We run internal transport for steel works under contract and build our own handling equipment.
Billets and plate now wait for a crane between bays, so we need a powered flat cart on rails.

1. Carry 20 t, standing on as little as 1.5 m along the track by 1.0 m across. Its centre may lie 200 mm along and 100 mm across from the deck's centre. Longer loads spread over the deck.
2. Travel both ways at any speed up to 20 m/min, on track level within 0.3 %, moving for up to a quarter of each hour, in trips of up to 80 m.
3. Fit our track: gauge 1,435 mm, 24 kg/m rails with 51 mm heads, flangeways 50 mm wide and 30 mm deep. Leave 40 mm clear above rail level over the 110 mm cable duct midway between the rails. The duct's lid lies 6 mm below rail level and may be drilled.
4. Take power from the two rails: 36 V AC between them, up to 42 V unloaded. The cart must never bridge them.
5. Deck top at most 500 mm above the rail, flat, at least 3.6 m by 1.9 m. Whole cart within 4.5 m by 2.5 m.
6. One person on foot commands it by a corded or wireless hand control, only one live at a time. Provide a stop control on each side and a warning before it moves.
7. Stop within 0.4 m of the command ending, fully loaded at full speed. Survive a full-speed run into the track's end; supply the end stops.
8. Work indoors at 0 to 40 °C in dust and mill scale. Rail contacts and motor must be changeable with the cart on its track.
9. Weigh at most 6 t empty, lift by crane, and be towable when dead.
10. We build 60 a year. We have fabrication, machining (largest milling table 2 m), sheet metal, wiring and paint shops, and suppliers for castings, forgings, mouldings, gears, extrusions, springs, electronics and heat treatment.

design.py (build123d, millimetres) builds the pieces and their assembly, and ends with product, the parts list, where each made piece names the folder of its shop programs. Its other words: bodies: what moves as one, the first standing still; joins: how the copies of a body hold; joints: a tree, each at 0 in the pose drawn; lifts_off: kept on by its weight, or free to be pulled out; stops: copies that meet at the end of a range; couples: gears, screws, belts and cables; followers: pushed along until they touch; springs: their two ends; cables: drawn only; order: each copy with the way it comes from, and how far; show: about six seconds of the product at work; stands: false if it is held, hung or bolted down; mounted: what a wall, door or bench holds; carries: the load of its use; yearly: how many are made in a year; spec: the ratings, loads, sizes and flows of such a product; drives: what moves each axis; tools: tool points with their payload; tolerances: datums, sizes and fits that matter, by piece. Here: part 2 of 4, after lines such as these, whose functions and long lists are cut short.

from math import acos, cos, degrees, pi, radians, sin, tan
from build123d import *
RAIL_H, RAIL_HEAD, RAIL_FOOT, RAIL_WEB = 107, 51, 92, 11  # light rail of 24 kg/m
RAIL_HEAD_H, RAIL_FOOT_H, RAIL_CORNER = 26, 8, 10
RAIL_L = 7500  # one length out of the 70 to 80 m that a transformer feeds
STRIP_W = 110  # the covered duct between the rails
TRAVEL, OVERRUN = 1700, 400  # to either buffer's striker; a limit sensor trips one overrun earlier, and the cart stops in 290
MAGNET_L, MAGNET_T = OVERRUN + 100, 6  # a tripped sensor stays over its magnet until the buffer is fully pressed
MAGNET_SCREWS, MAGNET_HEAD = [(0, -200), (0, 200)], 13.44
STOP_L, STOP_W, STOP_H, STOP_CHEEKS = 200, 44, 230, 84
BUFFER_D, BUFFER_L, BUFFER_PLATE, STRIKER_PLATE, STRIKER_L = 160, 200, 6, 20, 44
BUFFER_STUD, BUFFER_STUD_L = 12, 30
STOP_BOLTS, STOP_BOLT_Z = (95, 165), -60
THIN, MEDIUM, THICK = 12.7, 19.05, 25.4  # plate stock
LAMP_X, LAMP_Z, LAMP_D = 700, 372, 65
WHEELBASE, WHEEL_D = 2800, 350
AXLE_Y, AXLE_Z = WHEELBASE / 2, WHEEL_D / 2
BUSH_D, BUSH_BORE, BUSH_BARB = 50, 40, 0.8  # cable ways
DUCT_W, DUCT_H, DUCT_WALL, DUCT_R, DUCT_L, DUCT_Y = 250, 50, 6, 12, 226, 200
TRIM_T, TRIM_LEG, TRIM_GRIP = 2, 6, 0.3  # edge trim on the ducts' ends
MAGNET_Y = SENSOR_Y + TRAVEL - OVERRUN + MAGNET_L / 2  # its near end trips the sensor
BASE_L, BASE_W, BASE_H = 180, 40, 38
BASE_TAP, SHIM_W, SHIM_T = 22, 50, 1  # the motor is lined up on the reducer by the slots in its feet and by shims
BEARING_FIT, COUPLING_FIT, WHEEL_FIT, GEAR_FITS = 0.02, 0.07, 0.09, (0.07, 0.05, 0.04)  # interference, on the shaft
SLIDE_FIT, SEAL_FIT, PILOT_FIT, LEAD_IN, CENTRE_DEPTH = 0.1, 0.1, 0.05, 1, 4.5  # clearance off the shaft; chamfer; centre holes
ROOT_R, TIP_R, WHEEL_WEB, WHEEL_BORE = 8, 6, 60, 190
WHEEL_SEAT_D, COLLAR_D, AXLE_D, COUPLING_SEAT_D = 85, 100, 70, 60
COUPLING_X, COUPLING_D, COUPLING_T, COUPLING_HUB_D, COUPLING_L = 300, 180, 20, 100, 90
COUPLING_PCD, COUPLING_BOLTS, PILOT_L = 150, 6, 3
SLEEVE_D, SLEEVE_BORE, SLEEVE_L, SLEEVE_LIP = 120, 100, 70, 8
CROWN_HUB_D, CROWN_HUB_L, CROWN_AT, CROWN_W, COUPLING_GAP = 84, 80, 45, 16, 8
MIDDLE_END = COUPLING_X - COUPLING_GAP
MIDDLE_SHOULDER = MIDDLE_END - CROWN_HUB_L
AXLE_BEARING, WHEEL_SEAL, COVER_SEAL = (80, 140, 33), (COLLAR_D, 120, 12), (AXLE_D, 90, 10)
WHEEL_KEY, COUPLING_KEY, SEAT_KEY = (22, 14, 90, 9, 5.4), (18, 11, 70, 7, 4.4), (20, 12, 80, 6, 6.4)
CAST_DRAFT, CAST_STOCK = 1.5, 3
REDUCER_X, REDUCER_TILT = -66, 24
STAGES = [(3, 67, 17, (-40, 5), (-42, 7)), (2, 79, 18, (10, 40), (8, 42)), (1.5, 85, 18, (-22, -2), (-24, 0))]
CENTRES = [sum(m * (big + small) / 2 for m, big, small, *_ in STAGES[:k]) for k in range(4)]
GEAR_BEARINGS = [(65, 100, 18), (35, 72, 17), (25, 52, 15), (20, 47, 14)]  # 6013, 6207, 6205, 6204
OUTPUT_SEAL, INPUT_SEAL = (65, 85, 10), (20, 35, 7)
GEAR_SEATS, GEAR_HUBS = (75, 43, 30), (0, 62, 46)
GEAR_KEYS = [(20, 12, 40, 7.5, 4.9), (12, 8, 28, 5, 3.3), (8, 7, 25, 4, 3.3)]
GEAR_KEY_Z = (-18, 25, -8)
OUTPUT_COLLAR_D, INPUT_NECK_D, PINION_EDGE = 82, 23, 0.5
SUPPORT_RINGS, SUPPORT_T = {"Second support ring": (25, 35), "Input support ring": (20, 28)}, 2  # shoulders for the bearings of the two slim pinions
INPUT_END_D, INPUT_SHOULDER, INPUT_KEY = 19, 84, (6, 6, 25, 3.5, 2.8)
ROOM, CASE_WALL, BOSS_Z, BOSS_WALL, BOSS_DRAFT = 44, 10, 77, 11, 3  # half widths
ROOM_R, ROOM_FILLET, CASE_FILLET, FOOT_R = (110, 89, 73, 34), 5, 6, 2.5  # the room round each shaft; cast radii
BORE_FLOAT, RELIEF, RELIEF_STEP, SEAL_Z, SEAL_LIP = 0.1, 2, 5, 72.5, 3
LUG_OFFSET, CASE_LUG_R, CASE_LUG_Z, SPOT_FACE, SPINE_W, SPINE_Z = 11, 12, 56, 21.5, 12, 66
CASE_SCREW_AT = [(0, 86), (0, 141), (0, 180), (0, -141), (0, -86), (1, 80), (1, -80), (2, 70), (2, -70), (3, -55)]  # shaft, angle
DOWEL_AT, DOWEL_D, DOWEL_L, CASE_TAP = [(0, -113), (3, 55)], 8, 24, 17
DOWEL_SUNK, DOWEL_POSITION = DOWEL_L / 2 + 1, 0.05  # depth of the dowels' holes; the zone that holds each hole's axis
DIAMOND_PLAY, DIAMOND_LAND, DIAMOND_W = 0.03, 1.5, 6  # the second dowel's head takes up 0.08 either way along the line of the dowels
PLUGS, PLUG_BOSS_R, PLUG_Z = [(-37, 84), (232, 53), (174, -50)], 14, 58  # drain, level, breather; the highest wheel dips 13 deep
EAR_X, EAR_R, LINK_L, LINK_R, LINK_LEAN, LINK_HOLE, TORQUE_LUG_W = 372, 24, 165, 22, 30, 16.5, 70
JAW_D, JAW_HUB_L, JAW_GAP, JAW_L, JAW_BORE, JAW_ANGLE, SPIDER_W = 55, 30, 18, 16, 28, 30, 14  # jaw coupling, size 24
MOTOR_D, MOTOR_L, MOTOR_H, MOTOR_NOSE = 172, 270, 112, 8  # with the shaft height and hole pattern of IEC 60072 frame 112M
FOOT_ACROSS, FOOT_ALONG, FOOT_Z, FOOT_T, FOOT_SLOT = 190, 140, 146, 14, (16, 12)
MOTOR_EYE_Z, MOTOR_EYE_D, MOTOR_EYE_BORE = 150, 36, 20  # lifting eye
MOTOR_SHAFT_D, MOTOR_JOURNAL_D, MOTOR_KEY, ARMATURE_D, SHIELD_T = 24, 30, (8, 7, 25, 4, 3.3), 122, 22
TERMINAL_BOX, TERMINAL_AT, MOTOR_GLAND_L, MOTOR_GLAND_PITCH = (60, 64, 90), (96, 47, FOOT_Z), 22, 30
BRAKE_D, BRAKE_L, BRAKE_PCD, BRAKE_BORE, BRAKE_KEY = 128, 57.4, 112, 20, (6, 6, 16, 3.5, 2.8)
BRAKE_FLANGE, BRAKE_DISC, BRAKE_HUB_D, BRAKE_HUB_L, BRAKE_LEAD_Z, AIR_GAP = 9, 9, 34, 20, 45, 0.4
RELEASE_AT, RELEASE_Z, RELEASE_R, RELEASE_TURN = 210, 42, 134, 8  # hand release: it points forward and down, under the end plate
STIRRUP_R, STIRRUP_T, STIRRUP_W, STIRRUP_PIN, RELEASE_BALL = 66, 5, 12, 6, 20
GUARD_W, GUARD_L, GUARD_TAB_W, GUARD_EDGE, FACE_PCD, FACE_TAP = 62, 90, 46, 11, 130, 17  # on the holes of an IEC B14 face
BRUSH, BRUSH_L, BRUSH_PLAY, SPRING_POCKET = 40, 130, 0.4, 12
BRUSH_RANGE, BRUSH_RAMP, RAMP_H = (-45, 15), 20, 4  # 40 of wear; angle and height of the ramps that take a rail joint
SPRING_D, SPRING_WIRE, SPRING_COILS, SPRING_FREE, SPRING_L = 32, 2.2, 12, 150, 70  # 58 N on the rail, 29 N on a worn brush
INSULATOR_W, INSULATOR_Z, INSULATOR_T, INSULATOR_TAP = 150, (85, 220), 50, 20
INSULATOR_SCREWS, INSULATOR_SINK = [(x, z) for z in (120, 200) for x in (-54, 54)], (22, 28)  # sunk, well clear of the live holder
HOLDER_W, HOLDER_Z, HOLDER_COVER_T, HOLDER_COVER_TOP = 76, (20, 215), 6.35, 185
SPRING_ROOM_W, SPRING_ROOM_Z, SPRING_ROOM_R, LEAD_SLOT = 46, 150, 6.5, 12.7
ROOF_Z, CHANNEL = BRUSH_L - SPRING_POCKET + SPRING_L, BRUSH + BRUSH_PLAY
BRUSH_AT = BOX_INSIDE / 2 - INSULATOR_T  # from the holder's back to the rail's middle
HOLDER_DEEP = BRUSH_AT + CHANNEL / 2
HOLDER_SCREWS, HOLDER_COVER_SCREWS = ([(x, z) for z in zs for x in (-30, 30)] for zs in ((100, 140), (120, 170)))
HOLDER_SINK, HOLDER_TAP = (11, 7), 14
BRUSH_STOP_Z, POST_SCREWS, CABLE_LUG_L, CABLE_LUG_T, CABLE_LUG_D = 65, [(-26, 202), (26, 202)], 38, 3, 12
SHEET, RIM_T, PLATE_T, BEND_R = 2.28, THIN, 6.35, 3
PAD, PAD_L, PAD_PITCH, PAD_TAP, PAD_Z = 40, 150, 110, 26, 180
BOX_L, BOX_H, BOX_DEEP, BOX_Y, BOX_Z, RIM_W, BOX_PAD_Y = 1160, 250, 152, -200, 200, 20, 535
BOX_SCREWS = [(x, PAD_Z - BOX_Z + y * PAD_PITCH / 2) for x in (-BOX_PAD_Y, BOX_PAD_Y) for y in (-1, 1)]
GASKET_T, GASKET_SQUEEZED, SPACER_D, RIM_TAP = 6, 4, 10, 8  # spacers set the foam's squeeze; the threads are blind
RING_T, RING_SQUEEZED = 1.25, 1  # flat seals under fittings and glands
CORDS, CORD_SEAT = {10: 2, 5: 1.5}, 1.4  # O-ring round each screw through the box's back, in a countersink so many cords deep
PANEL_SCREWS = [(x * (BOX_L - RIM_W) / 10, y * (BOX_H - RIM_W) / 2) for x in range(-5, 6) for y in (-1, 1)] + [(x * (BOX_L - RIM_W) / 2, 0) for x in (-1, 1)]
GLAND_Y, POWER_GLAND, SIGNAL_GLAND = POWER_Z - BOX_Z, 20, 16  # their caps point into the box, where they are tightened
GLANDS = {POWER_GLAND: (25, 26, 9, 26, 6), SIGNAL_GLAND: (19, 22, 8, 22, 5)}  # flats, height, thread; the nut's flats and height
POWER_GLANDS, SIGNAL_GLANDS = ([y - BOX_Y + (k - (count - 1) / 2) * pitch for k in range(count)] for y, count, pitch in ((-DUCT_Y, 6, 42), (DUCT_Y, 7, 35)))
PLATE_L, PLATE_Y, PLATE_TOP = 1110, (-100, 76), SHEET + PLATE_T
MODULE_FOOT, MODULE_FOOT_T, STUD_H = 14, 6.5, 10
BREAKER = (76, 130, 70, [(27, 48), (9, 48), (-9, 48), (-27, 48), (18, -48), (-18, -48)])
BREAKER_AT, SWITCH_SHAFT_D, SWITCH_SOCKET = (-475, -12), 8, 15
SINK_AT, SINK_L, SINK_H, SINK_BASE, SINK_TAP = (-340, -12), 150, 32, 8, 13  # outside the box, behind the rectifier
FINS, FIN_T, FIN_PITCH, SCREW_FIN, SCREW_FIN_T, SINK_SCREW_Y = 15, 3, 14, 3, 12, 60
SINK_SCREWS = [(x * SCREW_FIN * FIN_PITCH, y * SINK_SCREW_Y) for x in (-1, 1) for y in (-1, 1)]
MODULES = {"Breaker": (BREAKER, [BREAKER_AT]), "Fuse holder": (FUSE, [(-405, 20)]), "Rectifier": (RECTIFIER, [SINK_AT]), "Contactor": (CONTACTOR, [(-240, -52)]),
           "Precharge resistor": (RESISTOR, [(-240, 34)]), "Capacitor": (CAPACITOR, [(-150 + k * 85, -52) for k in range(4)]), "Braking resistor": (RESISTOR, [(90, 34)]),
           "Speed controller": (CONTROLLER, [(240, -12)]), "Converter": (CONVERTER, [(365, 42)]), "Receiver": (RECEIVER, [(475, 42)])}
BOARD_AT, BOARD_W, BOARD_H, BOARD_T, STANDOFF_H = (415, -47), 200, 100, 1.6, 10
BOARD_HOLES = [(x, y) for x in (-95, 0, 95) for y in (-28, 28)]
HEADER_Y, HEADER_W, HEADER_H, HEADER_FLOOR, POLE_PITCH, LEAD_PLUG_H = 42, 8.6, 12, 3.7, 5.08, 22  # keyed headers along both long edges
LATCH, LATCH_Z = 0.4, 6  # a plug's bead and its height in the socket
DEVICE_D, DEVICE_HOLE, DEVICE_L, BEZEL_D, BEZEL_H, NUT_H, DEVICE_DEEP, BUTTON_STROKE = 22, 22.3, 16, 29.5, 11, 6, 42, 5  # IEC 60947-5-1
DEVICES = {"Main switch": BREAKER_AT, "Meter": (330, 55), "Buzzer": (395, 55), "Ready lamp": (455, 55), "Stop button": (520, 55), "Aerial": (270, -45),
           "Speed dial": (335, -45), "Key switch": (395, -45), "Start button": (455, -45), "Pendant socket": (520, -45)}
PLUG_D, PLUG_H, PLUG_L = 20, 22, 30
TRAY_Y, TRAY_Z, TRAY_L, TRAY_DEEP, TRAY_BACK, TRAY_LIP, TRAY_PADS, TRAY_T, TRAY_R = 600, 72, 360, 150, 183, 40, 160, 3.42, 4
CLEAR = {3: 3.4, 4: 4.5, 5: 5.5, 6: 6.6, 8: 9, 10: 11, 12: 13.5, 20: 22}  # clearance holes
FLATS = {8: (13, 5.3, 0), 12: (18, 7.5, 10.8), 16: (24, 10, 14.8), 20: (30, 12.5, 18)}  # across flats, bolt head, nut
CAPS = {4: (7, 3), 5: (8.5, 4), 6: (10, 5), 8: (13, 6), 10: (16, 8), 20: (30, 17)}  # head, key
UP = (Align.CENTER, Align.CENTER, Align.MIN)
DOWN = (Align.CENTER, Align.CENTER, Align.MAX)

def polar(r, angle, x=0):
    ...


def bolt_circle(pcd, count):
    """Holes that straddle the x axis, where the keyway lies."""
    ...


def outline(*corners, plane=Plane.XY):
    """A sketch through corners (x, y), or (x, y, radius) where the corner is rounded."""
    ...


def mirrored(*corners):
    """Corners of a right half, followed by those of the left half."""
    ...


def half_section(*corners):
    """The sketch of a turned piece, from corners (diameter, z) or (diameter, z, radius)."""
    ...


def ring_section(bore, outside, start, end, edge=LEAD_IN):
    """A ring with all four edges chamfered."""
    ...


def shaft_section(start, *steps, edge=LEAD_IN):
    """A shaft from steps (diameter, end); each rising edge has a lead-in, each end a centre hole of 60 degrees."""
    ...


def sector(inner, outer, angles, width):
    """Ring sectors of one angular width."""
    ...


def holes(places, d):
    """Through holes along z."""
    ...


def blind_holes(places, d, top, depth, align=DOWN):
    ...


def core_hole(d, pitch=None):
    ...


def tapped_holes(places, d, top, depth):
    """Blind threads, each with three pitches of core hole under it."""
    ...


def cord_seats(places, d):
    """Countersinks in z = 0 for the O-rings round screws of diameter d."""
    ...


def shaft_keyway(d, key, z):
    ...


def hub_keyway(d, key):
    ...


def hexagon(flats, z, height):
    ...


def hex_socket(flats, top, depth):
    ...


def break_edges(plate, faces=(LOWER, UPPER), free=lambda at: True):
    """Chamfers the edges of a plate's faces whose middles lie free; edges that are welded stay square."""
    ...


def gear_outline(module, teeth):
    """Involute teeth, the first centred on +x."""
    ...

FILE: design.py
def teeth(module, count, faces):
    extrude(Pos(0, 0, faces[0]) * gear_outline(module, count), amount=faces[1] - faces[0], dir=(0, 0, 1))


def gear_span(stage):
    """A wheel's hub reaches to the side of the pinion that shares its shaft."""
    low, high = STAGES[stage][3]
    return [(low, high), (STAGES[0][4][1], high), (low, STAGES[1][4][0])][stage]


def gear_wheel(stage):
    module, count, _, faces, _ = STAGES[stage]
    (low, high), bore, e = gear_span(stage), GEAR_SEATS[stage], LEAD_IN
    with BuildPart() as wheel:
        teeth(module, count, faces)
        if GEAR_HUBS[stage]:
            with Locations((0, 0, low)):
                Cylinder(GEAR_HUBS[stage] / 2, high - low, align=UP)
        revolve(half_section((0, low), (bore + 2 * e, low), (bore, low + e), (bore, high - e), (bore + 2 * e, high), (0, high)), mode=Mode.SUBTRACT)
        hub_keyway(bore, GEAR_KEYS[stage])
    return wheel.part


def make_output_wheel():
    return gear_wheel(0)


def make_second_wheel():
    return gear_wheel(1)


def make_first_wheel():
    return gear_wheel(2)


JOURNALS = [(bore + BEARING_FIT / (1 if bore > 50 else 2), ROOM + width) for bore, _, width in GEAR_BEARINGS]  # k5
GEAR_KEYWAYS = list(zip(GEAR_SEATS, GEAR_KEYS, GEAR_KEY_Z))
DRIVE_SHAFT_KEYS = [*[(COUPLING_SEAT_D, COUPLING_KEY, s * (MIDDLE_END + MIDDLE_SHOULDER) / 2 - REDUCER_X) for s in (-1, 1)], GEAR_KEYWAYS[0]]
SUPPORT_Z = ROOM - SUPPORT_T
INPUT_KEYWAY = (INPUT_END_D, INPUT_KEY, INPUT_SHOULDER + JAW_HUB_L / 2)


def make_drive_shaft():
    """Middle shaft of the driven axle, which carries the reducer."""
    (journal, end), seat, plain = JOURNALS[0], COUPLING_SEAT_D + COUPLING_FIT, OUTPUT_SEAL[0] - SEAL_FIT
    with BuildPart() as shaft:
        revolve(shaft_section(-MIDDLE_END - REDUCER_X, (seat, -MIDDLE_SHOULDER - REDUCER_X), (plain, -end), (journal, -ROOM),
                              (GEAR_SEATS[0] + GEAR_FITS[0], gear_span(0)[1]), (OUTPUT_COLLAR_D, ROOM), (journal, end),
                              (plain, MIDDLE_SHOULDER - REDUCER_X), (seat, MIDDLE_END - REDUCER_X)))
        for keyway in DRIVE_SHAFT_KEYS:
            shaft_keyway(*keyway)
    return shaft.part


def pinion_shaft(stage, section, keyway):
    module, _, count, _, faces = STAGES[stage]
    with BuildPart() as shaft:
        revolve(section)
        teeth(module, count, faces)
        shaft_keyway(*keyway)
    return shaft.part


def make_third_pinion():
    journal, end = JOURNALS[1]
    section = shaft_section(-end, (journal, -ROOM), (GEAR_SEATS[1] + GEAR_FITS[1], ROOM), (journal, end), edge=PINION_EDGE)
    return pinion_shaft(0, section, GEAR_KEYWAYS[1])


def make_second_pinion():
    journal, end = JOURNALS[2]
    section = shaft_section(-end, (journal, -SUPPORT_Z), (GEAR_SEATS[2] + GEAR_FITS[2], SUPPORT_Z), (journal, end), edge=PINION_EDGE)
    return pinion_shaft(1, section, GEAR_KEYWAYS[2])


def make_input_pinion():
    journal, end = JOURNALS[3]
    section = shaft_section(-end, (journal, -SUPPORT_Z), (INPUT_NECK_D, SUPPORT_Z), (journal, end), (INPUT_SEAL[0] - SEAL_FIT, INPUT_SHOULDER),
                            (INPUT_END_D + BEARING_FIT, INPUT_SHOULDER + JAW_HUB_L), edge=PINION_EDGE)
    return pinion_shaft(2, section, INPUT_KEYWAY)


def case_outline(wall):
    """Arcs round the axle, the second shaft and the input, joined by tangents."""
    circles = [(CENTRES[k], ROOM_R[k] + wall) for k in (0, 2, 3)]
    with BuildSketch() as sketch:
        with BuildLine():
            turns = [degrees(acos((r - s) / (b - a))) for (a, r), (b, s) in zip(circles, circles[1:])]
            (a, r), (b, s), (c, t) = circles
            ThreePointArc(polar(r, turns[0], a), polar(r, 180, a), polar(r, -turns[0], a))
            ThreePointArc(polar(t, turns[1], c), polar(t, 0, c), polar(t, -turns[1], c))
            for first, second in ((turns[0], turns[1]), (-turns[0], -turns[1])):
                Line(polar(r, first, a), polar(s, first, b))
                ThreePointArc(polar(s, first, b), polar(s, (first + second) / 2, b), polar(s, second, b))
                Line(polar(s, second, b), polar(t, second, c))
        make_face()
    return sketch.sketch


CASE_SCREWS, DOWELS = ([polar(ROOM_R[k] + LUG_OFFSET, angle, CENTRES[k]) for k, angle in at] for at in (CASE_SCREW_AT, DOWEL_AT))


def bosses(places, r, start, end, draft=BOSS_DRAFT, mode=Mode.ADD):
    with Locations(*[(x, y, start) for x, y in places]):
        Cone(r, r - (end - start) * tan(radians(draft)), end - start, align=UP, mode=mode)


def ear_outline():
    with BuildSketch() as sketch:
        SlotCenterPoint((EAR_X - EAR_R, 0), (EAR_X, 0), 2 * EAR_R)
    return sketch.sketch


def case_room():
    with BuildPart() as room:
        extrude(case_outline(0), amount=ROOM, dir=(0, 0, 1), taper=CAST_DRAFT)
        fillet(room.edges().group_by(Axis.Z)[-1], ROOM_FILLET)
    return room.part


def case_blank(plugs, stock=0):
    """The outside of a case half, from the joint upward; stock lies on the lugs and plugs' bosses that are spot faced."""
    top = ROOM + CASE_WALL
    with BuildPart() as blank:
        extrude(case_outline(CASE_WALL), amount=top, dir=(0, 0, 1), taper=CAST_DRAFT)
        fillet(blank.edges().group_by(Axis.Z)[-1], CASE_FILLET)
        bosses(CASE_SCREWS + DOWELS, CASE_LUG_R, 0, CASE_LUG_Z + stock, CAST_DRAFT)
        for x, (_, outside, _) in zip(CENTRES, GEAR_BEARINGS):
            wide = outside + 2 * BOSS_WALL
            narrow, skirt = wide - 2 * (BOSS_Z - top) * tan(radians(BOSS_DRAFT)), wide + 2 * FOOT_R
            boss = half_section((0, ROOM), (skirt + 1, ROOM), (skirt, top), (wide, top, FOOT_R), (narrow, BOSS_Z, FOOT_R), (0, BOSS_Z))
            revolve(Pos(x, 0) * boss, Axis((x, 0, 0), (0, 0, 1)))
        if plugs:
            bosses(PLUGS, PLUG_BOSS_R, ROOM, PLUG_Z + stock)
        spine = mirrored((SPINE_W, ROOM), (SPINE_W, top), (SPINE_W / 2, top, FOOT_R), (SPINE_W / 2 - LEAD_IN, SPINE_Z, FOOT_R))
        extrude(outline(*spine, plane=Plane.YZ), amount=CENTRES[3], dir=(1, 0, 0))
        extrude(ear_outline(), amount=THICK / 2, taper=CAST_DRAFT)
    return blank.part


def case_bores(motor_side):
    """For each shaft: x, the bearing's bore and its end, and the bore behind it and its end."""
    behind = [(OUTPUT_SEAL[1], SEAL_Z), None, None, (INPUT_SEAL[1], SEAL_Z) if motor_side else None]
    return [(x, outside, ROOM + width + BORE_FLOAT, *(way or (outside - 2 * RELIEF_STEP, ROOM + width + RELIEF)))
            for x, (_, outside, width), way in zip(CENTRES, GEAR_BEARINGS, behind)]


def case_half(motor_side):
    """The joint is sealed with jointing compound."""
    with BuildPart() as case:
        add(case_blank(plugs=not motor_side))
        add(case_room(), mode=Mode.SUBTRACT)
        for x, bore, shoulder, behind, end in case_bores(motor_side):
            blind_holes([(x, 0)], bore, ROOM, shoulder - ROOM, UP)
            blind_holes([(x, 0)], behind, ROOM, end - ROOM, UP)
            if end == SEAL_Z:  # the shaft's cored way leaves a shoulder for the seal
                bosses([(x, 0)], behind / 2 - SEAL_LIP, ROOM, BOSS_Z, mode=Mode.SUBTRACT)
            with Locations((x, 0, ROOM)):
                Cone(bore / 2 + LEAD_IN / 2, bore / 2, LEAD_IN / 2, align=UP, mode=Mode.SUBTRACT)
        blind_holes(DOWELS, DOWEL_D, 0, DOWEL_SUNK, UP)
        holes([(EAR_X, 0)], LINK_HOLE)
        if motor_side:
            holes(CASE_SCREWS, core_hole(8))
            blind_holes(CASE_SCREWS, 8, 0, CASE_TAP, UP)
        else:
            holes(CASE_SCREWS, CLEAR[8])
            blind_holes(CASE_SCREWS + DOWELS, SPOT_FACE, CASE_LUG_Z, BOSS_Z, UP)
            blind_holes(PLUGS, 16, PLUG_Z, PLUG_Z - ROOM)
            mirror(about=Plane.XY, mode=Mode.REPLACE)
    return case.part


def make_gear_case():
    return case_half(motor_side=True)


def make_gear_case_cover():
    return case_half(motor_side=False)


def make_coupling_guard():
    """Two of these angles close round the jaw coupling. Their tabs lie on the motor's face, at z = 0."""
    inner, outer, bend, hole = GUARD_W / 2, GUARD_W / 2 + SHEET, BEND_R + SHEET, FACE_PCD / 2
    edge, tip = LEAD_IN - inner, hole + GUARD_EDGE
    with BuildPart() as guard:
        extrude(outline((outer, edge), (outer, outer, bend), (edge, outer), (edge, inner), (inner, inner, BEND_R), (inner, edge), plane=Plane.XY.offset(-GUARD_L)),
                amount=GUARD_L - bend)
        for plane in (Plane.XZ, Plane.YZ):
            extrude(outline((inner, -GUARD_L), (outer, -GUARD_L), (outer, -SHEET, BEND_R), (tip, -SHEET), (tip, 0), (inner, 0, bend), plane=plane), amount=GUARD_TAB_W / 2, both=True)
        holes([(hole, 0), (0, hole)], CLEAR[8])
    return guard.part


# ================================================================ Collectors: x runs along the rail, y is the height over it, z points to the window
def upright(width, bottom, top):
    return outline(*mirrored((width / 2, bottom), (width / 2, top)))


def make_insulating_plate():
    with BuildPart() as plate:
        extrude(upright(INSULATOR_W, *INSULATOR_Z), amount=INSULATOR_T)
        holes(INSULATOR_SCREWS, CLEAR[10])
        blind_holes(INSULATOR_SCREWS, INSULATOR_SINK[0], INSULATOR_T, INSULATOR_SINK[1])
        tapped_holes(HOLDER_SCREWS, 6, INSULATOR_T, INSULATOR_TAP)
    return plate.part


def make_brush_holder():
    """Its channel and the pigtail's slot are open to the front, so that brush and spring come out when the cover is off."""
    with BuildPart() as holder:
        extrude(upright(HOLDER_W, *HOLDER_Z), amount=HOLDER_DEEP)
        with BuildSketch(Plane.XY.offset(HOLDER_DEEP)):
            add(upright(CHANNEL, 0, SPRING_ROOM_Z))
            with Locations((0, ROOF_Z)):
                RectangleRounded(SPRING_ROOM_W, ROOF_Z - SPRING_ROOM_Z + SPRING_ROOM_R, SPRING_ROOM_R, align=(Align.CENTER, Align.MAX))
        extrude(amount=-CHANNEL, mode=Mode.SUBTRACT)
        with Locations((0, ROOF_Z, BRUSH_AT - LEAD_SLOT / 2)):
            Box(LEAD_SLOT, HOLDER_Z[1] - ROOF_Z, CHANNEL, align=(Align.CENTER, Align.MIN, Align.MIN), mode=Mode.SUBTRACT)
        holes(HOLDER_SCREWS, CLEAR[6])
        blind_holes(HOLDER_SCREWS, HOLDER_SINK[0], HOLDER_DEEP, HOLDER_SINK[1])
        tapped_holes(HOLDER_COVER_SCREWS, 6, HOLDER_DEEP, HOLDER_TAP)
        tapped_holes(POST_SCREWS, 8, HOLDER_DEEP, HOLDER_TAP)
    return holder.part


def make_holder_cover():
    with BuildPart() as cover:
        extrude(upright(HOLDER_W, HOLDER_Z[0], HOLDER_COVER_TOP), amount=HOLDER_COVER_T)
        holes(HOLDER_COVER_SCREWS, CLEAR[6])
        holes([(0, BRUSH_STOP_Z)], 8)
    return cover.part


def make_brush():
    """Stands on the rail at y = 0; the stop screw runs in its slot."""
    sole, (down, up) = BRUSH / 2 - RAMP_H / tan(radians(BRUSH_RAMP)), BRUSH_RANGE
    with BuildPart() as brush:
        extrude(outline(*mirrored((sole, 0), (BRUSH / 2, RAMP_H), (BRUSH / 2, BRUSH_L))), amount=BRUSH / 2, both=True)
        with BuildSketch(Plane.XY.offset(BRUSH / 2)):
            with Locations((0, BRUSH_STOP_Z - (down + up) / 2)):
                SlotOverall(up - down + 8, 8 + BRUSH_PLAY, rotation=90)
        extrude(amount=-8, mode=Mode.SUBTRACT)
        with Locations(Plane(origin=(0, BRUSH_L, 0), z_dir=(0, 1, 0))):
            Cylinder((SPRING_D + 1) / 2, SPRING_POCKET, align=DOWN, mode=Mode.SUBTRACT)
    return brush.part


def make_brush_spring():
    with BuildPart() as spring:
        Cylinder(SPRING_D / 2, SPRING_L, align=UP)
        holes([(0, 0)], SPRING_D - 2 * SPRING_WIRE)
    return spring.part


def make_cable_lug():
    with BuildPart() as lug:
        with BuildSketch():
            SlotCenterPoint((0, CABLE_LUG_L / 4), (0, 0), 16)
        extrude(amount=CABLE_LUG_T)
        with Locations(Plane(origin=(0, CABLE_LUG_L, CABLE_LUG_D / 2), z_dir=(0, 1, 0))):
            Cylinder(CABLE_LUG_D / 2, CABLE_LUG_L / 2, align=DOWN)
        blind_holes([(0, 0)], 8.4, CABLE_LUG_T, CABLE_LUG_T)
    return lug.part


# ================================================================ Control box
def channel_outline(width, first, second, plane, t=SHEET, r=BEND_R):
    """A bent channel on y = 0 with legs of two lengths."""
    x = width / 2
    return outline((-x, first), (-x, 0, r + t), (x, 0, r + t), (x, second), (x - t, second), (x - t, t, r), (t - x, t, r), (t - x, first), plane=plane)


SHELL_L = BOX_L - 2 * SHEET
SINK_HOLES = [(SINK_AT[0] + x, SINK_AT[1] + y) for x, y in SINK_SCREWS]


def make_box_shell():
    with BuildPart() as shell:
        extrude(channel_outline(BOX_H, BOX_DEEP, BOX_DEEP, Plane.YZ), amount=SHELL_L / 2, both=True)
        for glands, d in ((POWER_GLANDS, POWER_GLAND), (SIGNAL_GLANDS, SIGNAL_GLAND)):
            holes([(x, GLAND_Y) for x in glands], d + 0.2)
        holes(BOX_SCREWS, CLEAR[10])
        holes(SINK_HOLES, CLEAR[5])
    return shell.part


def make_box_end():
    with BuildPart() as end:
        extrude(outline(*mirrored((BOX_H / 2, 0, BEND_R + SHEET), (BOX_H / 2, BOX_DEEP))), amount=SHEET)
    return end.part


def rim_outline():
    with BuildSketch() as sketch:
        Rectangle(BOX_L, BOX_H)
        RectangleRounded(BOX_L - 2 * RIM_W, BOX_H - 2 * RIM_W, BEND_R, mode=Mode.SUBTRACT)
    return sketch.sketch


def make_box_rim():
    with BuildPart() as rim:
        extrude(rim_outline(), amount=RIM_T)
        tapped_holes(PANEL_SCREWS, 5, RIM_T, RIM_TAP)
    return rim.part


def make_box_gasket():
    with BuildPart() as gasket:
        extrude(rim_outline(), amount=GASKET_T)
        holes(PANEL_SCREWS, SPACER_D)
    return gasket.part


def make_box_panel():
    with BuildPart() as panel:
        with BuildSketch():
            RectangleRounded(BOX_L, BOX_H, BEND_R)
        extrude(amount=SHEET)
        break_edges(panel)
        holes(PANEL_SCREWS, CLEAR[5])
        holes(DEVICES.values(), DEVICE_HOLE)
    return panel.part


def foot_holes(module, x=0, y=0):
    return [(x, y + s * (module[1] + MODULE_FOOT) / 2) for s in (-1, 1)]


MODULE_SCREWS = [hole for module, places in MODULES.values() for at in places for hole in foot_holes(module, *at)]
STANDOFFS = [(BOARD_AT[0] + x, BOARD_AT[1] + y) for x, y in BOARD_HOLES]


def make_mounting_plate():
    """Screwed through the box's back to the heat sink, with heat paste on both sides of the sheet."""
    with BuildPart() as plate:
        extrude(outline(*mirrored(*[(PLATE_L / 2, y, BEND_R) for y in PLATE_Y])), amount=PLATE_T)
        holes(BOX_SCREWS, CLEAR[10])
        holes(SINK_HOLES, CLEAR[5])
        holes(MODULE_SCREWS, 5)
        holes(STANDOFFS, 3)
    return plate.part


def sink_section():
    """Corners of the heat sink's profile: its face on z = 0, fins under it, two of them thick enough for the screws."""
    fins = [(k * FIN_PITCH, (SCREW_FIN_T if abs(k) == SCREW_FIN else FIN_T) / 2) for k in range(-(FINS // 2), FINS // 2 + 1)]
    comb = [corner for x, half in fins for corner in ((x - half, -SINK_BASE), (x - half, -SINK_H), (x + half, -SINK_H), (x + half, -SINK_BASE))]
    return [(comb[0][0], 0), *comb[1:-1], (comb[-1][0], 0)]


def make_heat_sink():
    with BuildPart() as sink:
        extrude(outline(*sink_section(), plane=Plane.XZ), amount=SINK_L / 2, both=True)
        tapped_holes(SINK_SCREWS, 5, 0, SINK_TAP)
        cord_seats(SINK_SCREWS, 5)
    return sink.part


def make_relay_board():
    with BuildPart() as board:
        Box(BOARD_W, BOARD_H, BOARD_T, align=UP)
        holes(BOARD_HOLES, 3.2)
    return board.part


TRAY_SCREWS = [(x * TRAY_PADS / 2, PAD_Z - TRAY_Z + y * PAD_PITCH / 2) for x in (-1, 1) for y in (-1, 1)]
TRAY_END_W = TRAY_DEEP - 2 * (TRAY_R + 2 * TRAY_T)
TRAY_BREAK = 0.3  # on its cut edges, brushed by hand before it is bent


def tray_channel(width, first, second, plane, length):
    """The tray's floor with two of its sides."""
    with BuildPart() as channel:
        extrude(channel_outline(width, first, second, plane, TRAY_T, TRAY_R), amount=length / 2, both=True)
        cut_faces = [face for face in channel.faces() if any(abs(edge.length - TRAY_T) < 0.01 for edge in face.edges())]
        chamfer([edge for edge in channel.edges() if edge.length > TRAY_T + 0.01 and any(edge in face.edges() for face in cut_faces)], TRAY_BREAK)
    return channel.part


def make_tray():
    """Holds pendant and remote. Its floor lies on z = 0, its tall back toward +y."""
    bend = TRAY_R + TRAY_T
    with BuildPart() as tray:
        add(tray_channel(TRAY_DEEP, TRAY_LIP, TRAY_BACK, Plane.YZ, TRAY_L - 2 * bend))
        add(tray_channel(TRAY_L, TRAY_LIP, TRAY_LIP, Plane.XZ, TRAY_END_W))
        with Locations(*[Plane(origin=(x, TRAY_DEEP / 2, z), z_dir=(0, 1, 0)) for x, z in TRAY_SCREWS]):
            Cylinder(CLEAR[10] / 2, TRAY_T, align=DOWN, mode=Mode.SUBTRACT)
    return tray.part


# ================================================================ Bought: track
STOP_Y = AXLE_Y + TRAVEL + WHEEL_D / 2 + STRIKER_L + BUFFER_L


def rail_outline():
    head, web, foot = RAIL_HEAD / 2, RAIL_WEB / 2, RAIL_FOOT / 2
    return outline(*mirrored((foot, -RAIL_H), (foot, RAIL_FOOT_H - RAIL_H), (web, RAIL_FOOT_H + foot / 4 - RAIL_H, TIP_R),
                             (web, -RAIL_HEAD_H - head / 4, TIP_R), (head, -RAIL_HEAD_H), (head, 0, RAIL_CORNER)), plane=Plane.XZ)


def make_rail():
    with BuildPart() as rail:
        extrude(rail_outline(), amount=RAIL_L / 2, both=True)
        with Locations(*[(0, s * (STOP_Y + y), STOP_BOLT_Z) for s in (-1, 1) for y in STOP_BOLTS]):
            Cylinder(CLEAR[20] / 2, RAIL_HEAD, rotation=(0, 90, 0), mode=Mode.SUBTRACT)
    return rail.part


def make_wheel_stop():
    """Its face, at y = 0, carries the buffer; its cheeks grip the rail's web."""
    start, foot = STOP_BOLTS[0] - 35, STOP_BOLT_Z - 20
    with BuildPart() as stop:
        extrude(outline((0, 0), (STOP_L, 0), (STOP_L, STOP_W), (STOP_W, STOP_H, ROOT_R), (0, STOP_H, ROOT_R), plane=Plane.YZ), amount=STOP_W / 2, both=True)
        with Locations(Plane(origin=(0, 0, AXLE_Z), z_dir=(0, 1, 0))):
            Cylinder(BUFFER_D / 2, 2 * BUFFER_PLATE, align=UP)
            Cylinder(BUFFER_STUD / 2, BUFFER_STUD_L + BUFFER_PLATE, align=UP, mode=Mode.SUBTRACT)
        with Locations((0, start, foot)):
            Box(STOP_CHEEKS, STOP_L - start, STOP_W / 2 - foot, align=(Align.CENTER, Align.MIN, Align.MIN))
        with Locations((0, 0, 0)):
            Box(RAIL_HEAD + 2, 2 * STOP_L, RAIL_HEAD_H + 14, align=DOWN, mode=Mode.SUBTRACT)
            Box(RAIL_WEB, 2 * STOP_L, RAIL_H, align=DOWN, mode=Mode.SUBTRACT)
        with Locations(*[(0, y, STOP_BOLT_Z) for y in STOP_BOLTS]):
            Cylinder(CLEAR[20] / 2, STOP_CHEEKS, rotation=(0, 90, 0), mode=Mode.SUBTRACT)
    return stop.part


def make_buffer_foot():
    """Bonded to the buffer; its stud screws into the wheel stop."""
    with BuildPart() as foot:
        Cylinder(BUFFER_D / 2, BUFFER_PLATE, align=UP)
        shank(BUFFER_STUD, BUFFER_STUD_L)
    return foot.part


def make_buffer():
    with BuildPart() as buffer:
        Cylinder(BUFFER_D / 2, BUFFER_L - BUFFER_PLATE, align=UP)
    return buffer.part


def make_striker():
    """Bonded to the buffer; the tread meets its nose."""
    with BuildPart() as striker:
        revolve(half_section((0, 0), (BUFFER_D, 0), (BUFFER_D, STRIKER_PLATE), (STOP_W, STRIKER_PLATE), (STOP_W, STRIKER_L, BEND_R), (0, STRIKER_L)))
    return striker.part


MAGNET_HOLES = [(x, s * MAGNET_Y + y) for s in (-1, 1) for x, y in MAGNET_SCREWS]


def make_floor_duct():
    with BuildPart() as duct:
        with BuildSketch(Plane.XZ):
            Rectangle(STRIP_W, RAIL_H - MAGNET_T, align=(Align.CENTER, Align.MIN))
            with Locations((0, 2)):
                Rectangle(STRIP_W - 4, RAIL_H - 2 * MAGNET_T - 2, align=(Align.CENTER, Align.MIN), mode=Mode.SUBTRACT)
        extrude(amount=RAIL_L / 2, both=True)
        blind_holes(MAGNET_HOLES, 6, RAIL_H - MAGNET_T, MAGNET_T)
    return duct.part


def make_limit_magnet():
    with BuildPart() as magnet:
        Box(STRIP_W - 2 * MAGNET_T, MAGNET_L, MAGNET_T, align=DOWN)
        with Locations(*MAGNET_SCREWS):
            CounterSinkHole(CLEAR[6] / 2, MAGNET_HEAD / 2, counter_sink_angle=90)
    return magnet.part


# ================================================================ Bought: fasteners, bearings and seals
def shank(d, length):
    revolve(half_section((0, 0), (d, 0), (d, 0.6 - length), (d - 1.2, -length), (0, -length)))


def make_cap_screw(d, length):
    head, key = CAPS[d]
    with BuildPart() as screw:
        revolve(half_section((0, 0), (head, 0), (head, 0.9 * d), (0.9 * head, d), (0, d)))
        shank(d, length)
        hex_socket(key, d, 0.55 * d)
    return screw.part


def make_magnet_screw():
    with BuildPart() as screw:
        revolve(half_section((0, 0), (MAGNET_HEAD, 0), (0, -MAGNET_HEAD / 2)))
        shank(6, 12)
        hex_socket(4, 0, 2.6)
    return screw.part


def make_pan_screw():
    with BuildPart() as screw:
        revolve(half_section((0, 0), (5.6, 0), (5.6, 1.1), (3.2, 2.4), (0, 2.4)))
        shank(3, 6)
        with Locations((0, 0, 2.4)):
            Box(3, 0.6, 1.3, align=DOWN, mode=Mode.SUBTRACT)
            Box(0.6, 3, 1.3, align=DOWN, mode=Mode.SUBTRACT)
    return screw.part


def make_hex_bolt(d, length):
    with BuildPart() as bolt:
        hexagon(FLATS[d][0], 0, FLATS[d][1])
        shank(d, length)
    return bolt.part


def make_nut(d):
    """With a nylon insert."""
    flats, _, height = FLATS[d]
    with BuildPart() as nut:
        hexagon(flats, 0, height)
        revolve(half_section((0, height), (0.94 * flats, height), (0.8 * flats, height + 0.3 * d), (0, height + 0.3 * d)))
        holes([(0, 0)], d)
    return nut.part


def make_thin_nut(d, flats, height):
    with BuildPart() as nut:
        hexagon(flats, 0, height)
        holes([(0, 0)], d)
    return nut.part


def make_washer(bore, outside, thickness):
    with BuildPart() as washer:
        Cylinder(outside / 2, thickness, align=UP)
        holes([(0, 0)], bore)
    return washer.part


def make_flat_seal(bore, outside):
    """Lies under a face at z = 0."""
    with BuildPart() as ring:
        Cylinder(outside / 2, RING_T, align=DOWN)
        holes([(0, 0)], bore)
    return ring.part


def make_o_ring(d):
    with BuildPart() as ring:
        Torus((d + CORDS[d]) / 2, CORDS[d] / 2)
    return ring.part


def make_shim():
    with BuildPart() as shim:
        with BuildSketch():
            RectangleRounded(SHIM_W, SHIM_W, BEND_R)
        extrude(amount=SHIM_T)
        holes([(0, 0)], CLEAR[10])
    return shim.part


def make_key(key):
    with BuildPart() as part:
        with BuildSketch():
            SlotOverall(key[2], key[0])
        extrude(amount=key[1])
    return part.part


def make_dowel():
    with BuildPart() as dowel:
        Cylinder(DOWEL_D / 2, DOWEL_L, align=UP)
        chamfer(dowel.edges().filter_by(GeomType.CIRCLE), DOWEL_D / 10)
    return dowel.part


def make_diamond_dowel():
    """Its head, from z = 0, is relieved along x and bears on two lands; its shank is round."""
    head, land = DOWEL_L - DOWEL_SUNK, DIAMOND_LAND / 2
    with BuildPart() as dowel:
        add(make_dowel())
        with BuildSketch():
            Circle(DOWEL_D)
            with BuildSketch(mode=Mode.SUBTRACT):
                Polygon(*mirrored((land, -DOWEL_D / 2), (DIAMOND_W / 2, 0), (land, DOWEL_D / 2)), align=None)
                Circle((DOWEL_D - DIAMOND_PLAY) / 2, mode=Mode.INTERSECT)
        extrude(amount=head, mode=Mode.SUBTRACT)
    return dowel.part


def make_standoff():
    with BuildPart() as standoff:
        hexagon(5.5, 0, STANDOFF_H)
        shank(3, 5)
        blind_holes([(0, 0)], 3, STANDOFF_H, 7)
    return standoff.part


def make_grease_nipple():
    with BuildPart() as nipple:
        hexagon(11, 0, 3)
        shank(10, 5.5)
        revolve(half_section((0, 3), (7, 3), (4.8, 6), (6.5, 8), (4.5, 10.5), (0, 10.5)))
        holes([(0, 0)], 2)
    return nipple.part


def make_plug(breather=False):
    with BuildPart() as plug:
        shank(16, 12)
        if breather:
            hexagon(22, 0, 6)
            revolve(half_section((0, 6), (12, 6), (12, 10), (20, 10), (20, 17, 3), (0, 17)))
        else:
            Cylinder(10.5, 3, align=UP)
            hex_socket(8, 3, 7.5)
    return plug.part


RUNNING = 0.06  # between rolling elements and the outer raceway


def ball_track(size):
    """Radius of the balls' circle, and of a ball."""
    bore, outside, _ = size
    return (bore + outside) / 4, 0.15 * (outside - bore)


def make_ball_inner(size):
    """Inner ring with its balls."""
    (bore, _, width), (circle, ball) = size, ball_track(size)
    with BuildPart() as ring:
        revolve(ring_section(bore, 2 * circle - 1.4 * ball, 0, width, LEAD_IN / 2))
        with Locations((0, 0, width / 2)):
            with PolarLocations(circle, int(2.1 * circle / ball)):
                Sphere(ball - RUNNING, rotation=(0, 90, 0))
    return ring.part


def make_ball_outer(size):
    (_, outside, width), (circle, ball) = size, ball_track(size)
    with BuildPart() as ring:
        revolve(ring_section(2 * circle + 1.4 * ball, outside, 0, width, LEAD_IN / 2))
        with Locations((0, 0, width / 2)):
            Torus(circle, ball, mode=Mode.SUBTRACT)
    return ring.part


RACE_R, ROLLER_D, ROLLER_L, ROLLER_TILT, ROLLERS, INNER_RING_D = 63.5, 14, 12, 7.5, 18, 101  # spherical roller bearing 22216

def make_roller_inner():
    """Inner ring with its two rows of barrel rollers."""
    bore, _, width = AXLE_BEARING
    with BuildPart(mode=Mode.PRIVATE) as roller:
        with BuildSketch(Plane.XZ):
            with BuildLine():
                end = ROLLER_D / 2 - 0.4
                barrel = ThreePointArc((end, -ROLLER_L / 2), (ROLLER_D / 2, 0), (end, ROLLER_L / 2))
                Polyline(barrel @ 1, (0, ROLLER_L / 2), (0, -ROLLER_L / 2), barrel @ 0)
            make_face()
        revolve()
    with BuildPart() as ring:
        revolve(ring_section(bore, INNER_RING_D, 0, width))
        for row in (-1, 1):
            for k in range(ROLLERS):
                with Locations(Pos(0, 0, width / 2) * Rot(0, 0, (k + row / 4) * 360 / ROLLERS) * Rot(0, row * ROLLER_TILT, 0)):
                    with Locations(Pos(RACE_R - RUNNING - ROLLER_D / 2, 0, 0) * Rot(0, 0, 180)):
                        add(roller.part)
    return ring.part


def make_roller_outer():
    bore, outside, width = AXLE_BEARING
    with BuildPart() as ring:
        revolve(ring_section(INNER_RING_D, outside, 0, width))
        with Locations((0, 0, width / 2)):
            Sphere(RACE_R, mode=Mode.SUBTRACT)
    return ring.part


def make_seal(size):
    """Lip seal to DIN 3760 A; the air side lies on z = 0."""
    shaft, outside, width = size
    room = outside - shaft
    section = [(0.93, 0), (1, 0.1), (1, 0.9), (0.93, 1), (0.75, 1), (0.72, 0.28), (0.3, 0.28), (0.34, 0.8), (0.23, 0.95), (0, 0.72), (0.2, 0.28), (0.22, 0)]
    with BuildPart() as seal:
        revolve(half_section(*[(shaft - SEAL_FIT + a * (room + SEAL_FIT), b * width) for a, b in section]))
    return seal.part


def make_cable_bush(plate):
    """Its barb snaps behind the plate."""
    with BuildPart() as bush:
        revolve(half_section((BUSH_BORE, 4, 2), (BUSH_D + 10, 4, 2), (BUSH_D + 10, 0), (BUSH_D, 0), (BUSH_D, -plate), (BUSH_D + 2 * BUSH_BARB, -plate),
                             (BUSH_D - 2, -plate - 4), (BUSH_BORE, -plate - 4, 2)))
    return bush.part


def make_duct_trim():
    """A channel that grips the duct's end, which lies on z = 0."""
    with BuildPart() as trim:
        for out, top, mode in ((TRIM_T, TRIM_T, Mode.ADD), (-TRIM_GRIP, 0, Mode.SUBTRACT)):
            with BuildSketch(Plane.XY.offset(top)):
                for grow, way in ((out, Mode.ADD), (-DUCT_WALL - out, Mode.SUBTRACT)):
                    RectangleRounded(DUCT_W + 2 * grow, DUCT_H + 2 * grow, DUCT_R + grow, mode=way)
            extrude(amount=-top - TRIM_LEG, mode=mode)
    return trim.part


def make_gland(d, cable):
    flats, height, length, *_ = GLANDS[d]
    with BuildPart() as gland:
        hexagon(flats, 0, flats / 4)
        revolve(half_section((0, -length), (d, -length), (d, height / 2), (flats - 1, height / 2), (flats - 1, height, 5), (0, height)))
        holes([(0, 0)], cable)
    return gland.part


# ================================================================ Bought: motor, couplings and brake
MOTOR_FEET = [(a * FOOT_ACROSS / 2, FOOT_Z + b * FOOT_ALONG / 2) for a in (-1, 1) for b in (-1, 1)]
BRAKE_SCREWS, BRAKE_TAP = [polar(BRAKE_PCD / 2, 30 + 120 * k) for k in range(3)], 16
MOTOR_GLANDS = [(TERMINAL_AT[0] + TERMINAL_BOX[0] / 2, TERMINAL_AT[1], TERMINAL_AT[2] + s * MOTOR_GLAND_PITCH / 2) for s in (-1, 1)]
HEAT_GLAND = (*TERMINAL_AT[:2], TERMINAL_AT[2] + TERMINAL_BOX[2] / 2)  # for the thermal switch in the winding
MOTOR_KEYWAYS = [(MOTOR_SHAFT_D, MOTOR_KEY, -MOTOR_NOSE - JAW_HUB_L / 2), (BRAKE_BORE, BRAKE_KEY, MOTOR_L + BRAKE_FLANGE + BRAKE_HUB_L / 2)]
FACE_HOLES = bolt_circle(FACE_PCD, 4)
ARMATURE_Z, COMMUTATOR = (45, 175), (72, 195, 235)


def make_motor_stator():
    """Yoke with magnets, end shields, brush gear, feet, lifting eye and terminal box. The drive end lies on z = 0; y is up."""
    bore, yoke, back = MOTOR_JOURNAL_D + 2 * RUNNING, MOTOR_D - 24, MOTOR_L - SHIELD_T
    with BuildPart() as stator:
        revolve(half_section((bore, 0), (MOTOR_D, 0, ROOT_R), (MOTOR_D, SHIELD_T), (MOTOR_D - 6, SHIELD_T), (MOTOR_D - 6, back), (MOTOR_D, back),
                             (MOTOR_D, MOTOR_L, ROOT_R), (bore, MOTOR_L), (bore, back), (yoke, back), (yoke, SHIELD_T), (bore, SHIELD_T)))
        poles = sector(ARMATURE_D / 2 + 1, yoke / 2 + 1, (45, 135, 225, 315), 66)
        extrude(Pos(0, 0, ARMATURE_Z[0]) * poles, amount=ARMATURE_Z[1] - ARMATURE_Z[0], dir=(0, 0, 1))
        with Locations((0, 0, (COMMUTATOR[1] + COMMUTATOR[2]) / 2)):
            with PolarLocations(COMMUTATOR[0] / 2 + 0.5, 4):
                Box((yoke - COMMUTATOR[0]) / 2 + 2, 12, 28, align=(Align.MIN, Align.CENTER, Align.CENTER))
        for s in (-1, 1):
            inner, outer, top = s * (FOOT_ACROSS - BASE_W) / 2, s * (FOOT_ACROSS + BASE_W) / 2, FOOT_T - MOTOR_H
            foot = outline((inner, -MOTOR_H), (outer, -MOTOR_H), (outer, top), (s * 82, top), (s * 68, -44), (s * 54, -60), plane=Plane.XY.offset(FOOT_Z))
            extrude(foot, amount=BASE_L / 2, both=True)
        with BuildSketch(*[Plane(origin=(x, -MOTOR_H, z), x_dir=(1, 0, 0), z_dir=(0, 1, 0)) for x, z in MOTOR_FEET]):
            SlotOverall(*FOOT_SLOT)
        extrude(amount=FOOT_T, mode=Mode.SUBTRACT)
        with BuildSketch(Plane.XY.offset(MOTOR_EYE_Z)):
            with Locations((0, (MOTOR_D + MOTOR_EYE_BORE) / 2)):
                Circle(MOTOR_EYE_D / 2)
                Circle(MOTOR_EYE_BORE / 2, mode=Mode.SUBTRACT)
        extrude(amount=MOTOR_EYE_BORE / 4, both=True)
        with Locations(TERMINAL_AT):
            Box(*TERMINAL_BOX)
        with Locations(*[Plane(origin=at, z_dir=(1, 0, 0)) for at in MOTOR_GLANDS]):
            Cylinder(12, MOTOR_GLAND_L, align=UP)
        with Locations(HEAT_GLAND):
            Cylinder(9, MOTOR_GLAND_L / 2, align=UP)
        blind_holes(BRAKE_SCREWS, 6, MOTOR_L, BRAKE_TAP)
        blind_holes(FACE_HOLES, 8, 0, FACE_TAP, UP)
    return stator.part


def make_motor_rotor():
    tail = MOTOR_L + BRAKE_FLANGE
    with BuildPart() as rotor:
        revolve(shaft_section(-MOTOR_NOSE - JAW_HUB_L, (MOTOR_SHAFT_D + BEARING_FIT, -MOTOR_NOSE), (MOTOR_JOURNAL_D, SHIELD_T + 0.2),
                              (MOTOR_JOURNAL_D + 10, ARMATURE_Z[0] - 15), (ARMATURE_D - 16, ARMATURE_Z[0]), (ARMATURE_D, ARMATURE_Z[1]),
                              (ARMATURE_D - 16, ARMATURE_Z[1] + 15), (COMMUTATOR[0], COMMUTATOR[2]), (MOTOR_JOURNAL_D + 10, MOTOR_L - SHIELD_T - 0.2),
                              (MOTOR_JOURNAL_D, tail), (BRAKE_BORE + BEARING_FIT, tail + BRAKE_HUB_L)))
        for keyway in MOTOR_KEYWAYS:
            shaft_keyway(*keyway)
    return rotor.part


def make_jaw_hub(bore, key):
    with BuildPart() as hub:
        Cylinder(JAW_D / 2, JAW_HUB_L, align=DOWN)
        extrude(sector(JAW_BORE / 2, JAW_D / 2, (30, 150, 270), JAW_ANGLE), amount=JAW_L, dir=(0, 0, 1))
        holes([(0, 0)], bore)
        hub_keyway(bore, key)
    return hub.part


def make_jaw_spider():
    """Narrower than the gap between the hubs; only its soft nubs touch them, so the shafts keep their end play."""
    with BuildPart() as spider:
        with BuildSketch():
            add(sector(JAW_BORE / 3, JAW_D / 2, range(0, 360, 60), 60 - JAW_ANGLE))
            Circle(JAW_BORE / 2 - 0.5)
            Circle(JAW_BORE / 4, mode=Mode.SUBTRACT)
        extrude(amount=SPIDER_W / 2, both=True)
        with PolarLocations((JAW_D + JAW_BORE) / 4, 3, start_angle=60):
            Cylinder(2, JAW_GAP)
    return spider.part


def make_gear_sleeve():
    """Its flange bears on z = 0. The teeth, here and on the hub, are not drawn"""
    e, room = LEAD_IN, SLEEVE_L - SLEEVE_LIP
    with BuildPart() as sleeve:
        revolve(half_section((SLEEVE_BORE, e / 2), (SLEEVE_BORE + e, 0), (COUPLING_D - 2 * e, 0), (COUPLING_D, e), (COUPLING_D, COUPLING_T - e), (COUPLING_D - 2 * e, COUPLING_T),
                             (SLEEVE_D, COUPLING_T, 2 * e), (SLEEVE_D, SLEEVE_L, 4 * e), (CROWN_HUB_D + 2 * e, SLEEVE_L), (CROWN_HUB_D + 2 * e, room), (SLEEVE_BORE, room)))
        holes(bolt_circle(COUPLING_PCD, COUPLING_BOLTS), CLEAR[12])
    return sleeve.part


def make_gear_hub():
    """Its crowned teeth centre it in the sleeve, and let it tilt and slide there."""
    with BuildPart() as hub:
        revolve(ring_section(COUPLING_SEAT_D, CROWN_HUB_D, COUPLING_GAP, COUPLING_GAP + CROWN_HUB_L))
        revolve(ring_section(CROWN_HUB_D - 4 * LEAD_IN, SLEEVE_BORE, CROWN_AT - CROWN_W / 2, CROWN_AT + CROWN_W / 2, 2 * LEAD_IN))
        hub_keyway(COUPLING_SEAT_D, COUPLING_KEY)
    return hub.part


RELEASE = Pos(0, 0, RELEASE_Z) * Rot(0, 0, RELEASE_AT)  # on the brake: x along the lever, y along its pins


def make_brake_body():
    """Flange, spacer sleeves, armature plate and coil body, on the motor's tail, with the pins and the gate of its hand release."""
    plate, half, out = BRAKE_FLANGE + BRAKE_DISC + AIR_GAP, STIRRUP_W / 2, STIRRUP_R + STIRRUP_T
    pulled = lambda r: r * tan(radians(RELEASE_TURN)) + half / cos(radians(RELEASE_TURN))
    root, rim = BRAKE_D / 2 - 2, BRAKE_D / 2
    gate = outline((root, -half - 4), (out, -half - 4), (out, -half), (rim - 1, -half), (rim - 1, pulled(rim - 1)), (out, pulled(out)), (out, pulled(out) + 4),
                   (root - 4, pulled(out) + 4), plane=Plane.XZ)
    with BuildPart() as brake:
        extrude(RELEASE * gate, amount=half, both=True)
        revolve(ring_section(BRAKE_HUB_D + 10, BRAKE_D, 0, BRAKE_FLANGE, LEAD_IN / 2))
        revolve(half_section((BRAKE_HUB_D + 10, plate), (BRAKE_D, plate), (BRAKE_D, plate + 6), (BRAKE_D - 4, plate + 7), (BRAKE_D, plate + 8),
                             (BRAKE_D, BRAKE_L, 2), (BRAKE_HUB_D + 10, BRAKE_L)))
        with Locations(*[RELEASE * Rot(s * 90, 0, 0) * Pos(0, 0, root) for s in (-1, 1)]):
            Cylinder(STIRRUP_PIN / 2, out - root, align=UP)
        with Locations(*BRAKE_SCREWS):
            Cylinder(5, plate, align=UP)
        holes(BRAKE_SCREWS, 6.4)
    return brake.part


def make_release_lever():
    """A stirrup round the coil body, with its rod. The draw bolts to the armature and the catch that keeps it pulled are inside the unit"""
    out = STIRRUP_R + STIRRUP_T
    with BuildPart() as lever:
        extrude(sector(STIRRUP_R, out, [0], 195), amount=STIRRUP_W / 2, both=True)
        with Locations(Plane.YZ.offset(out - LEAD_IN)):
            Cylinder(STIRRUP_W / 3, RELEASE_R - RELEASE_BALL / 2 - out, align=UP)
        with Locations((RELEASE_R - RELEASE_BALL / 2, 0, 0)):
            Sphere(RELEASE_BALL / 2)
        with Locations(Plane.XZ):
            Hole((STIRRUP_PIN + SLIDE_FIT) / 2)
    return lever.part


def make_brake_disc():
    with BuildPart() as disc:
        with Locations((0, 0, BRAKE_FLANGE + AIR_GAP / 2)):
            Cylinder(BRAKE_PCD / 2 - 7, BRAKE_DISC, align=UP)
            Cylinder(BRAKE_HUB_D / 2, BRAKE_HUB_L, align=UP)
        holes([(0, 0)], BRAKE_BORE)
        hub_keyway(BRAKE_BORE, BRAKE_KEY)
    return disc.part


# ================================================================ Bought: electrics
def make_module(module, can=False):
    """A cased module on two feet, with its terminals on top."""
    width, length, height, terminals = module
    with BuildPart() as part:
        with BuildSketch():
            RectangleRounded(width / 2, length + 2 * MODULE_FOOT, BEND_R)
        extrude(amount=MODULE_FOOT_T)
        with BuildSketch():
            Circle(width / 2) if can else RectangleRounded(width, length, BEND_R)
        extrude(amount=height)
        chamfer(part.edges().group_by(Axis.Z)[-1], 2 * LEAD_IN)
        with Locations(*[(x, y, height) for x, y in terminals]):
            Cylinder(6.5, STUD_H, align=UP)
        holes(foot_holes(module), CLEAR[5])
    return part.part


def make_breaker():
    """The main switch's shaft enters its top. The flats that turn the breaker are not drawn"""
    with BuildPart() as breaker:
        add(make_module(BREAKER))
        with Locations((0, 0, BREAKER[2])):
            CounterSinkHole(SWITCH_SHAFT_D / 2 + 2 * SLIDE_FIT, SWITCH_SHAFT_D, SWITCH_SOCKET + LEAD_IN)
    return breaker.part


def plug_nose(poles):
    """Flat on one side and round on the other, so that it goes in one way only."""
    x, y = poles * POLE_PITCH / 2, HEADER_W / 2 - 1
    return outline(*mirrored((x, -y, 2), (x, y)), plane=Plane.XY.offset(HEADER_FLOOR))


def plug_latch(poles, mode):
    """A ramped bead on the flat side, or its groove."""
    y = HEADER_W / 2 - 1
    extrude(outline((y, LATCH_Z - 1), (y + LATCH, LATCH_Z), (y, LATCH_Z + LATCH), plane=Plane.YZ), amount=(poles - 1) * POLE_PITCH / 2, both=True, mode=mode)


def make_header(poles):
    with BuildPart() as header:
        Box(poles * POLE_PITCH + 2, HEADER_W, HEADER_H, align=UP)
        extrude(plug_nose(poles), amount=HEADER_H, dir=(0, 0, 1), mode=Mode.SUBTRACT)
        plug_latch(poles, Mode.SUBTRACT)
    return header.part


def make_lead_plug(poles):
    with BuildPart() as plug:
        extrude(plug_nose(poles), amount=HEADER_H - HEADER_FLOOR, dir=(0, 0, 1))
        plug_latch(poles, Mode.ADD)
        with Locations((0, 0, HEADER_H)):
            Box(poles * POLE_PITCH, HEADER_W + 4, LEAD_PLUG_H - HEADER_H, align=UP)
        with Locations(Plane(origin=(0, HEADER_W / 2 + 2, (HEADER_H + LEAD_PLUG_H) / 2), x_dir=(1, 0, 0), z_dir=(0, 1, 0))):
            with GridLocations(POLE_PITCH, 0, poles, 1):
                Cylinder(1.9, 2, align=DOWN, mode=Mode.SUBTRACT)
    return plug.part


def make_device(*front, deep=DEVICE_DEEP):
    """A fitting for a 22 mm hole: its front from corners (diameter, z), a threaded barrel behind the panel."""
    with BuildPart() as device:
        revolve(half_section((0, -deep), (DEVICE_D - 2, -deep), (DEVICE_D, 1 - deep), (DEVICE_D, 0), *front))
    return device.part


def make_warning_lamp():
    with BuildPart() as lamp:
        add(make_device((LAMP_D, 0), (LAMP_D, 9, 3), (LAMP_D - 12, 9), (LAMP_D - 12, 34, 22), (0, 34), deep=DEVICE_L + THIN))
    return lamp.part


def round_latch(mode):
    nose = PLUG_D - 4
    revolve(half_section((nose, LATCH_Z - 1), (nose + 2 * LATCH, LATCH_Z), (nose, LATCH_Z + LATCH)), mode=mode)


def make_pendant_socket():
    with BuildPart() as socket:
        add(make_device((BEZEL_D, 0), (BEZEL_D, BEZEL_H), (0, BEZEL_H)))
        blind_holes([(0, 0)], PLUG_D - 4, BEZEL_H, BEZEL_H)
        round_latch(Mode.SUBTRACT)
        with Locations((0, PLUG_D / 2 - 2, 0)):
            Box(2, 2, BEZEL_H, align=UP)
    return socket.part


def make_pendant_plug():
    """Keyed, with its cable leaving toward +x."""
    with BuildPart() as plug:
        revolve(half_section((0, 0), (PLUG_D - 4, 0), (PLUG_D - 4, BEZEL_H), (PLUG_D, BEZEL_H), (PLUG_D, PLUG_H + 8, 4), (0, PLUG_H + 8)))
        round_latch(Mode.ADD)
        with Locations(Plane(origin=(0, 0, PLUG_H), z_dir=(1, 0, 0))):
            Cylinder(6.5, PLUG_L, align=UP)
        with Locations((0, PLUG_D / 2 - 2, 0)):
            Box(2.2, 2.2, BEZEL_H, align=UP, mode=Mode.SUBTRACT)
    return plug.part


STEM_D, STEM_RIM_D, STEM_RIM_H = 14, 17, 3  # inside a button
KEY_RANGE, MAIN_RANGE, HANDLE = (-45, 45), (0, 90), (56, 12, 26)  # pendant, 0, radio; off, on; the main switch's grip


def stem_room(z=0):
    """The room in a bezel, in which a stem slides."""
    revolve(half_section((0, z - BUTTON_STROKE), (STEM_RIM_D, z - BUTTON_STROKE), (STEM_RIM_D, z + STEM_RIM_H), (STEM_D, z + STEM_RIM_H),
                         (STEM_D, z + BEZEL_H), (0, z + BEZEL_H)), mode=Mode.SUBTRACT)


def make_bezel():
    with BuildPart() as bezel:
        add(make_device((BEZEL_D, 0), (BEZEL_D, BEZEL_H, 2), (0, BEZEL_H), deep=DEVICE_L))
        stem_room()
    return bezel.part


def make_button_head(d, height, rise):
    neck, play = rise - height, 2 * SLIDE_FIT
    with BuildPart() as head:
        revolve(half_section((0, 0), (STEM_RIM_D - play, 0), (STEM_RIM_D - play, STEM_RIM_H), (STEM_D - play, STEM_RIM_H), (STEM_D - play, neck),
                             (d, neck), (d, neck + height, height / 2), (0, neck + height)))
    return head.part


def turn_bezel(first, last):
    """The ends of a pocket stop its barrel's tooth at two angles."""
    with BuildPart() as bezel:
        add(make_device((BEZEL_D, 0), (BEZEL_D, BEZEL_H, 2), (0, BEZEL_H), deep=DEVICE_L))
        blind_holes([(0, 0)], STEM_D, BEZEL_H, BEZEL_H)
        extrude(sector(STEM_D / 4, STEM_RIM_D / 2 + 1, [(first + last) / 2], last - first + 30), amount=STEM_RIM_H, dir=(0, 0, 1), mode=Mode.SUBTRACT)
    return bezel.part


def turn_barrel():
    with BuildPart() as barrel:
        Cylinder(STEM_D / 2 - SLIDE_FIT, BEZEL_H + LEAD_IN, align=UP)
        extrude(sector(STEM_D / 4, STEM_RIM_D / 2 + 0.8, [0], 30), amount=STEM_RIM_H - SLIDE_FIT, dir=(0, 0, 1))
    return barrel.part


def make_key_bezel():
    return turn_bezel(*KEY_RANGE)


def make_key_barrel():
    with BuildPart() as barrel:
        add(turn_barrel())
        bow = outline(*mirrored((4, BEZEL_H), (4, BEZEL_H + 4), (11, BEZEL_H + 8, 3), (11, BEZEL_H + 26, 6)), plane=Plane.YZ)
        extrude(bow, amount=1.2, both=True)
    return barrel.part


def make_main_switch():
    with BuildPart() as bezel:
        add(turn_bezel(*MAIN_RANGE))
        holes([(0, 0)], SWITCH_SHAFT_D + 2 * SLIDE_FIT)
    return bezel.part
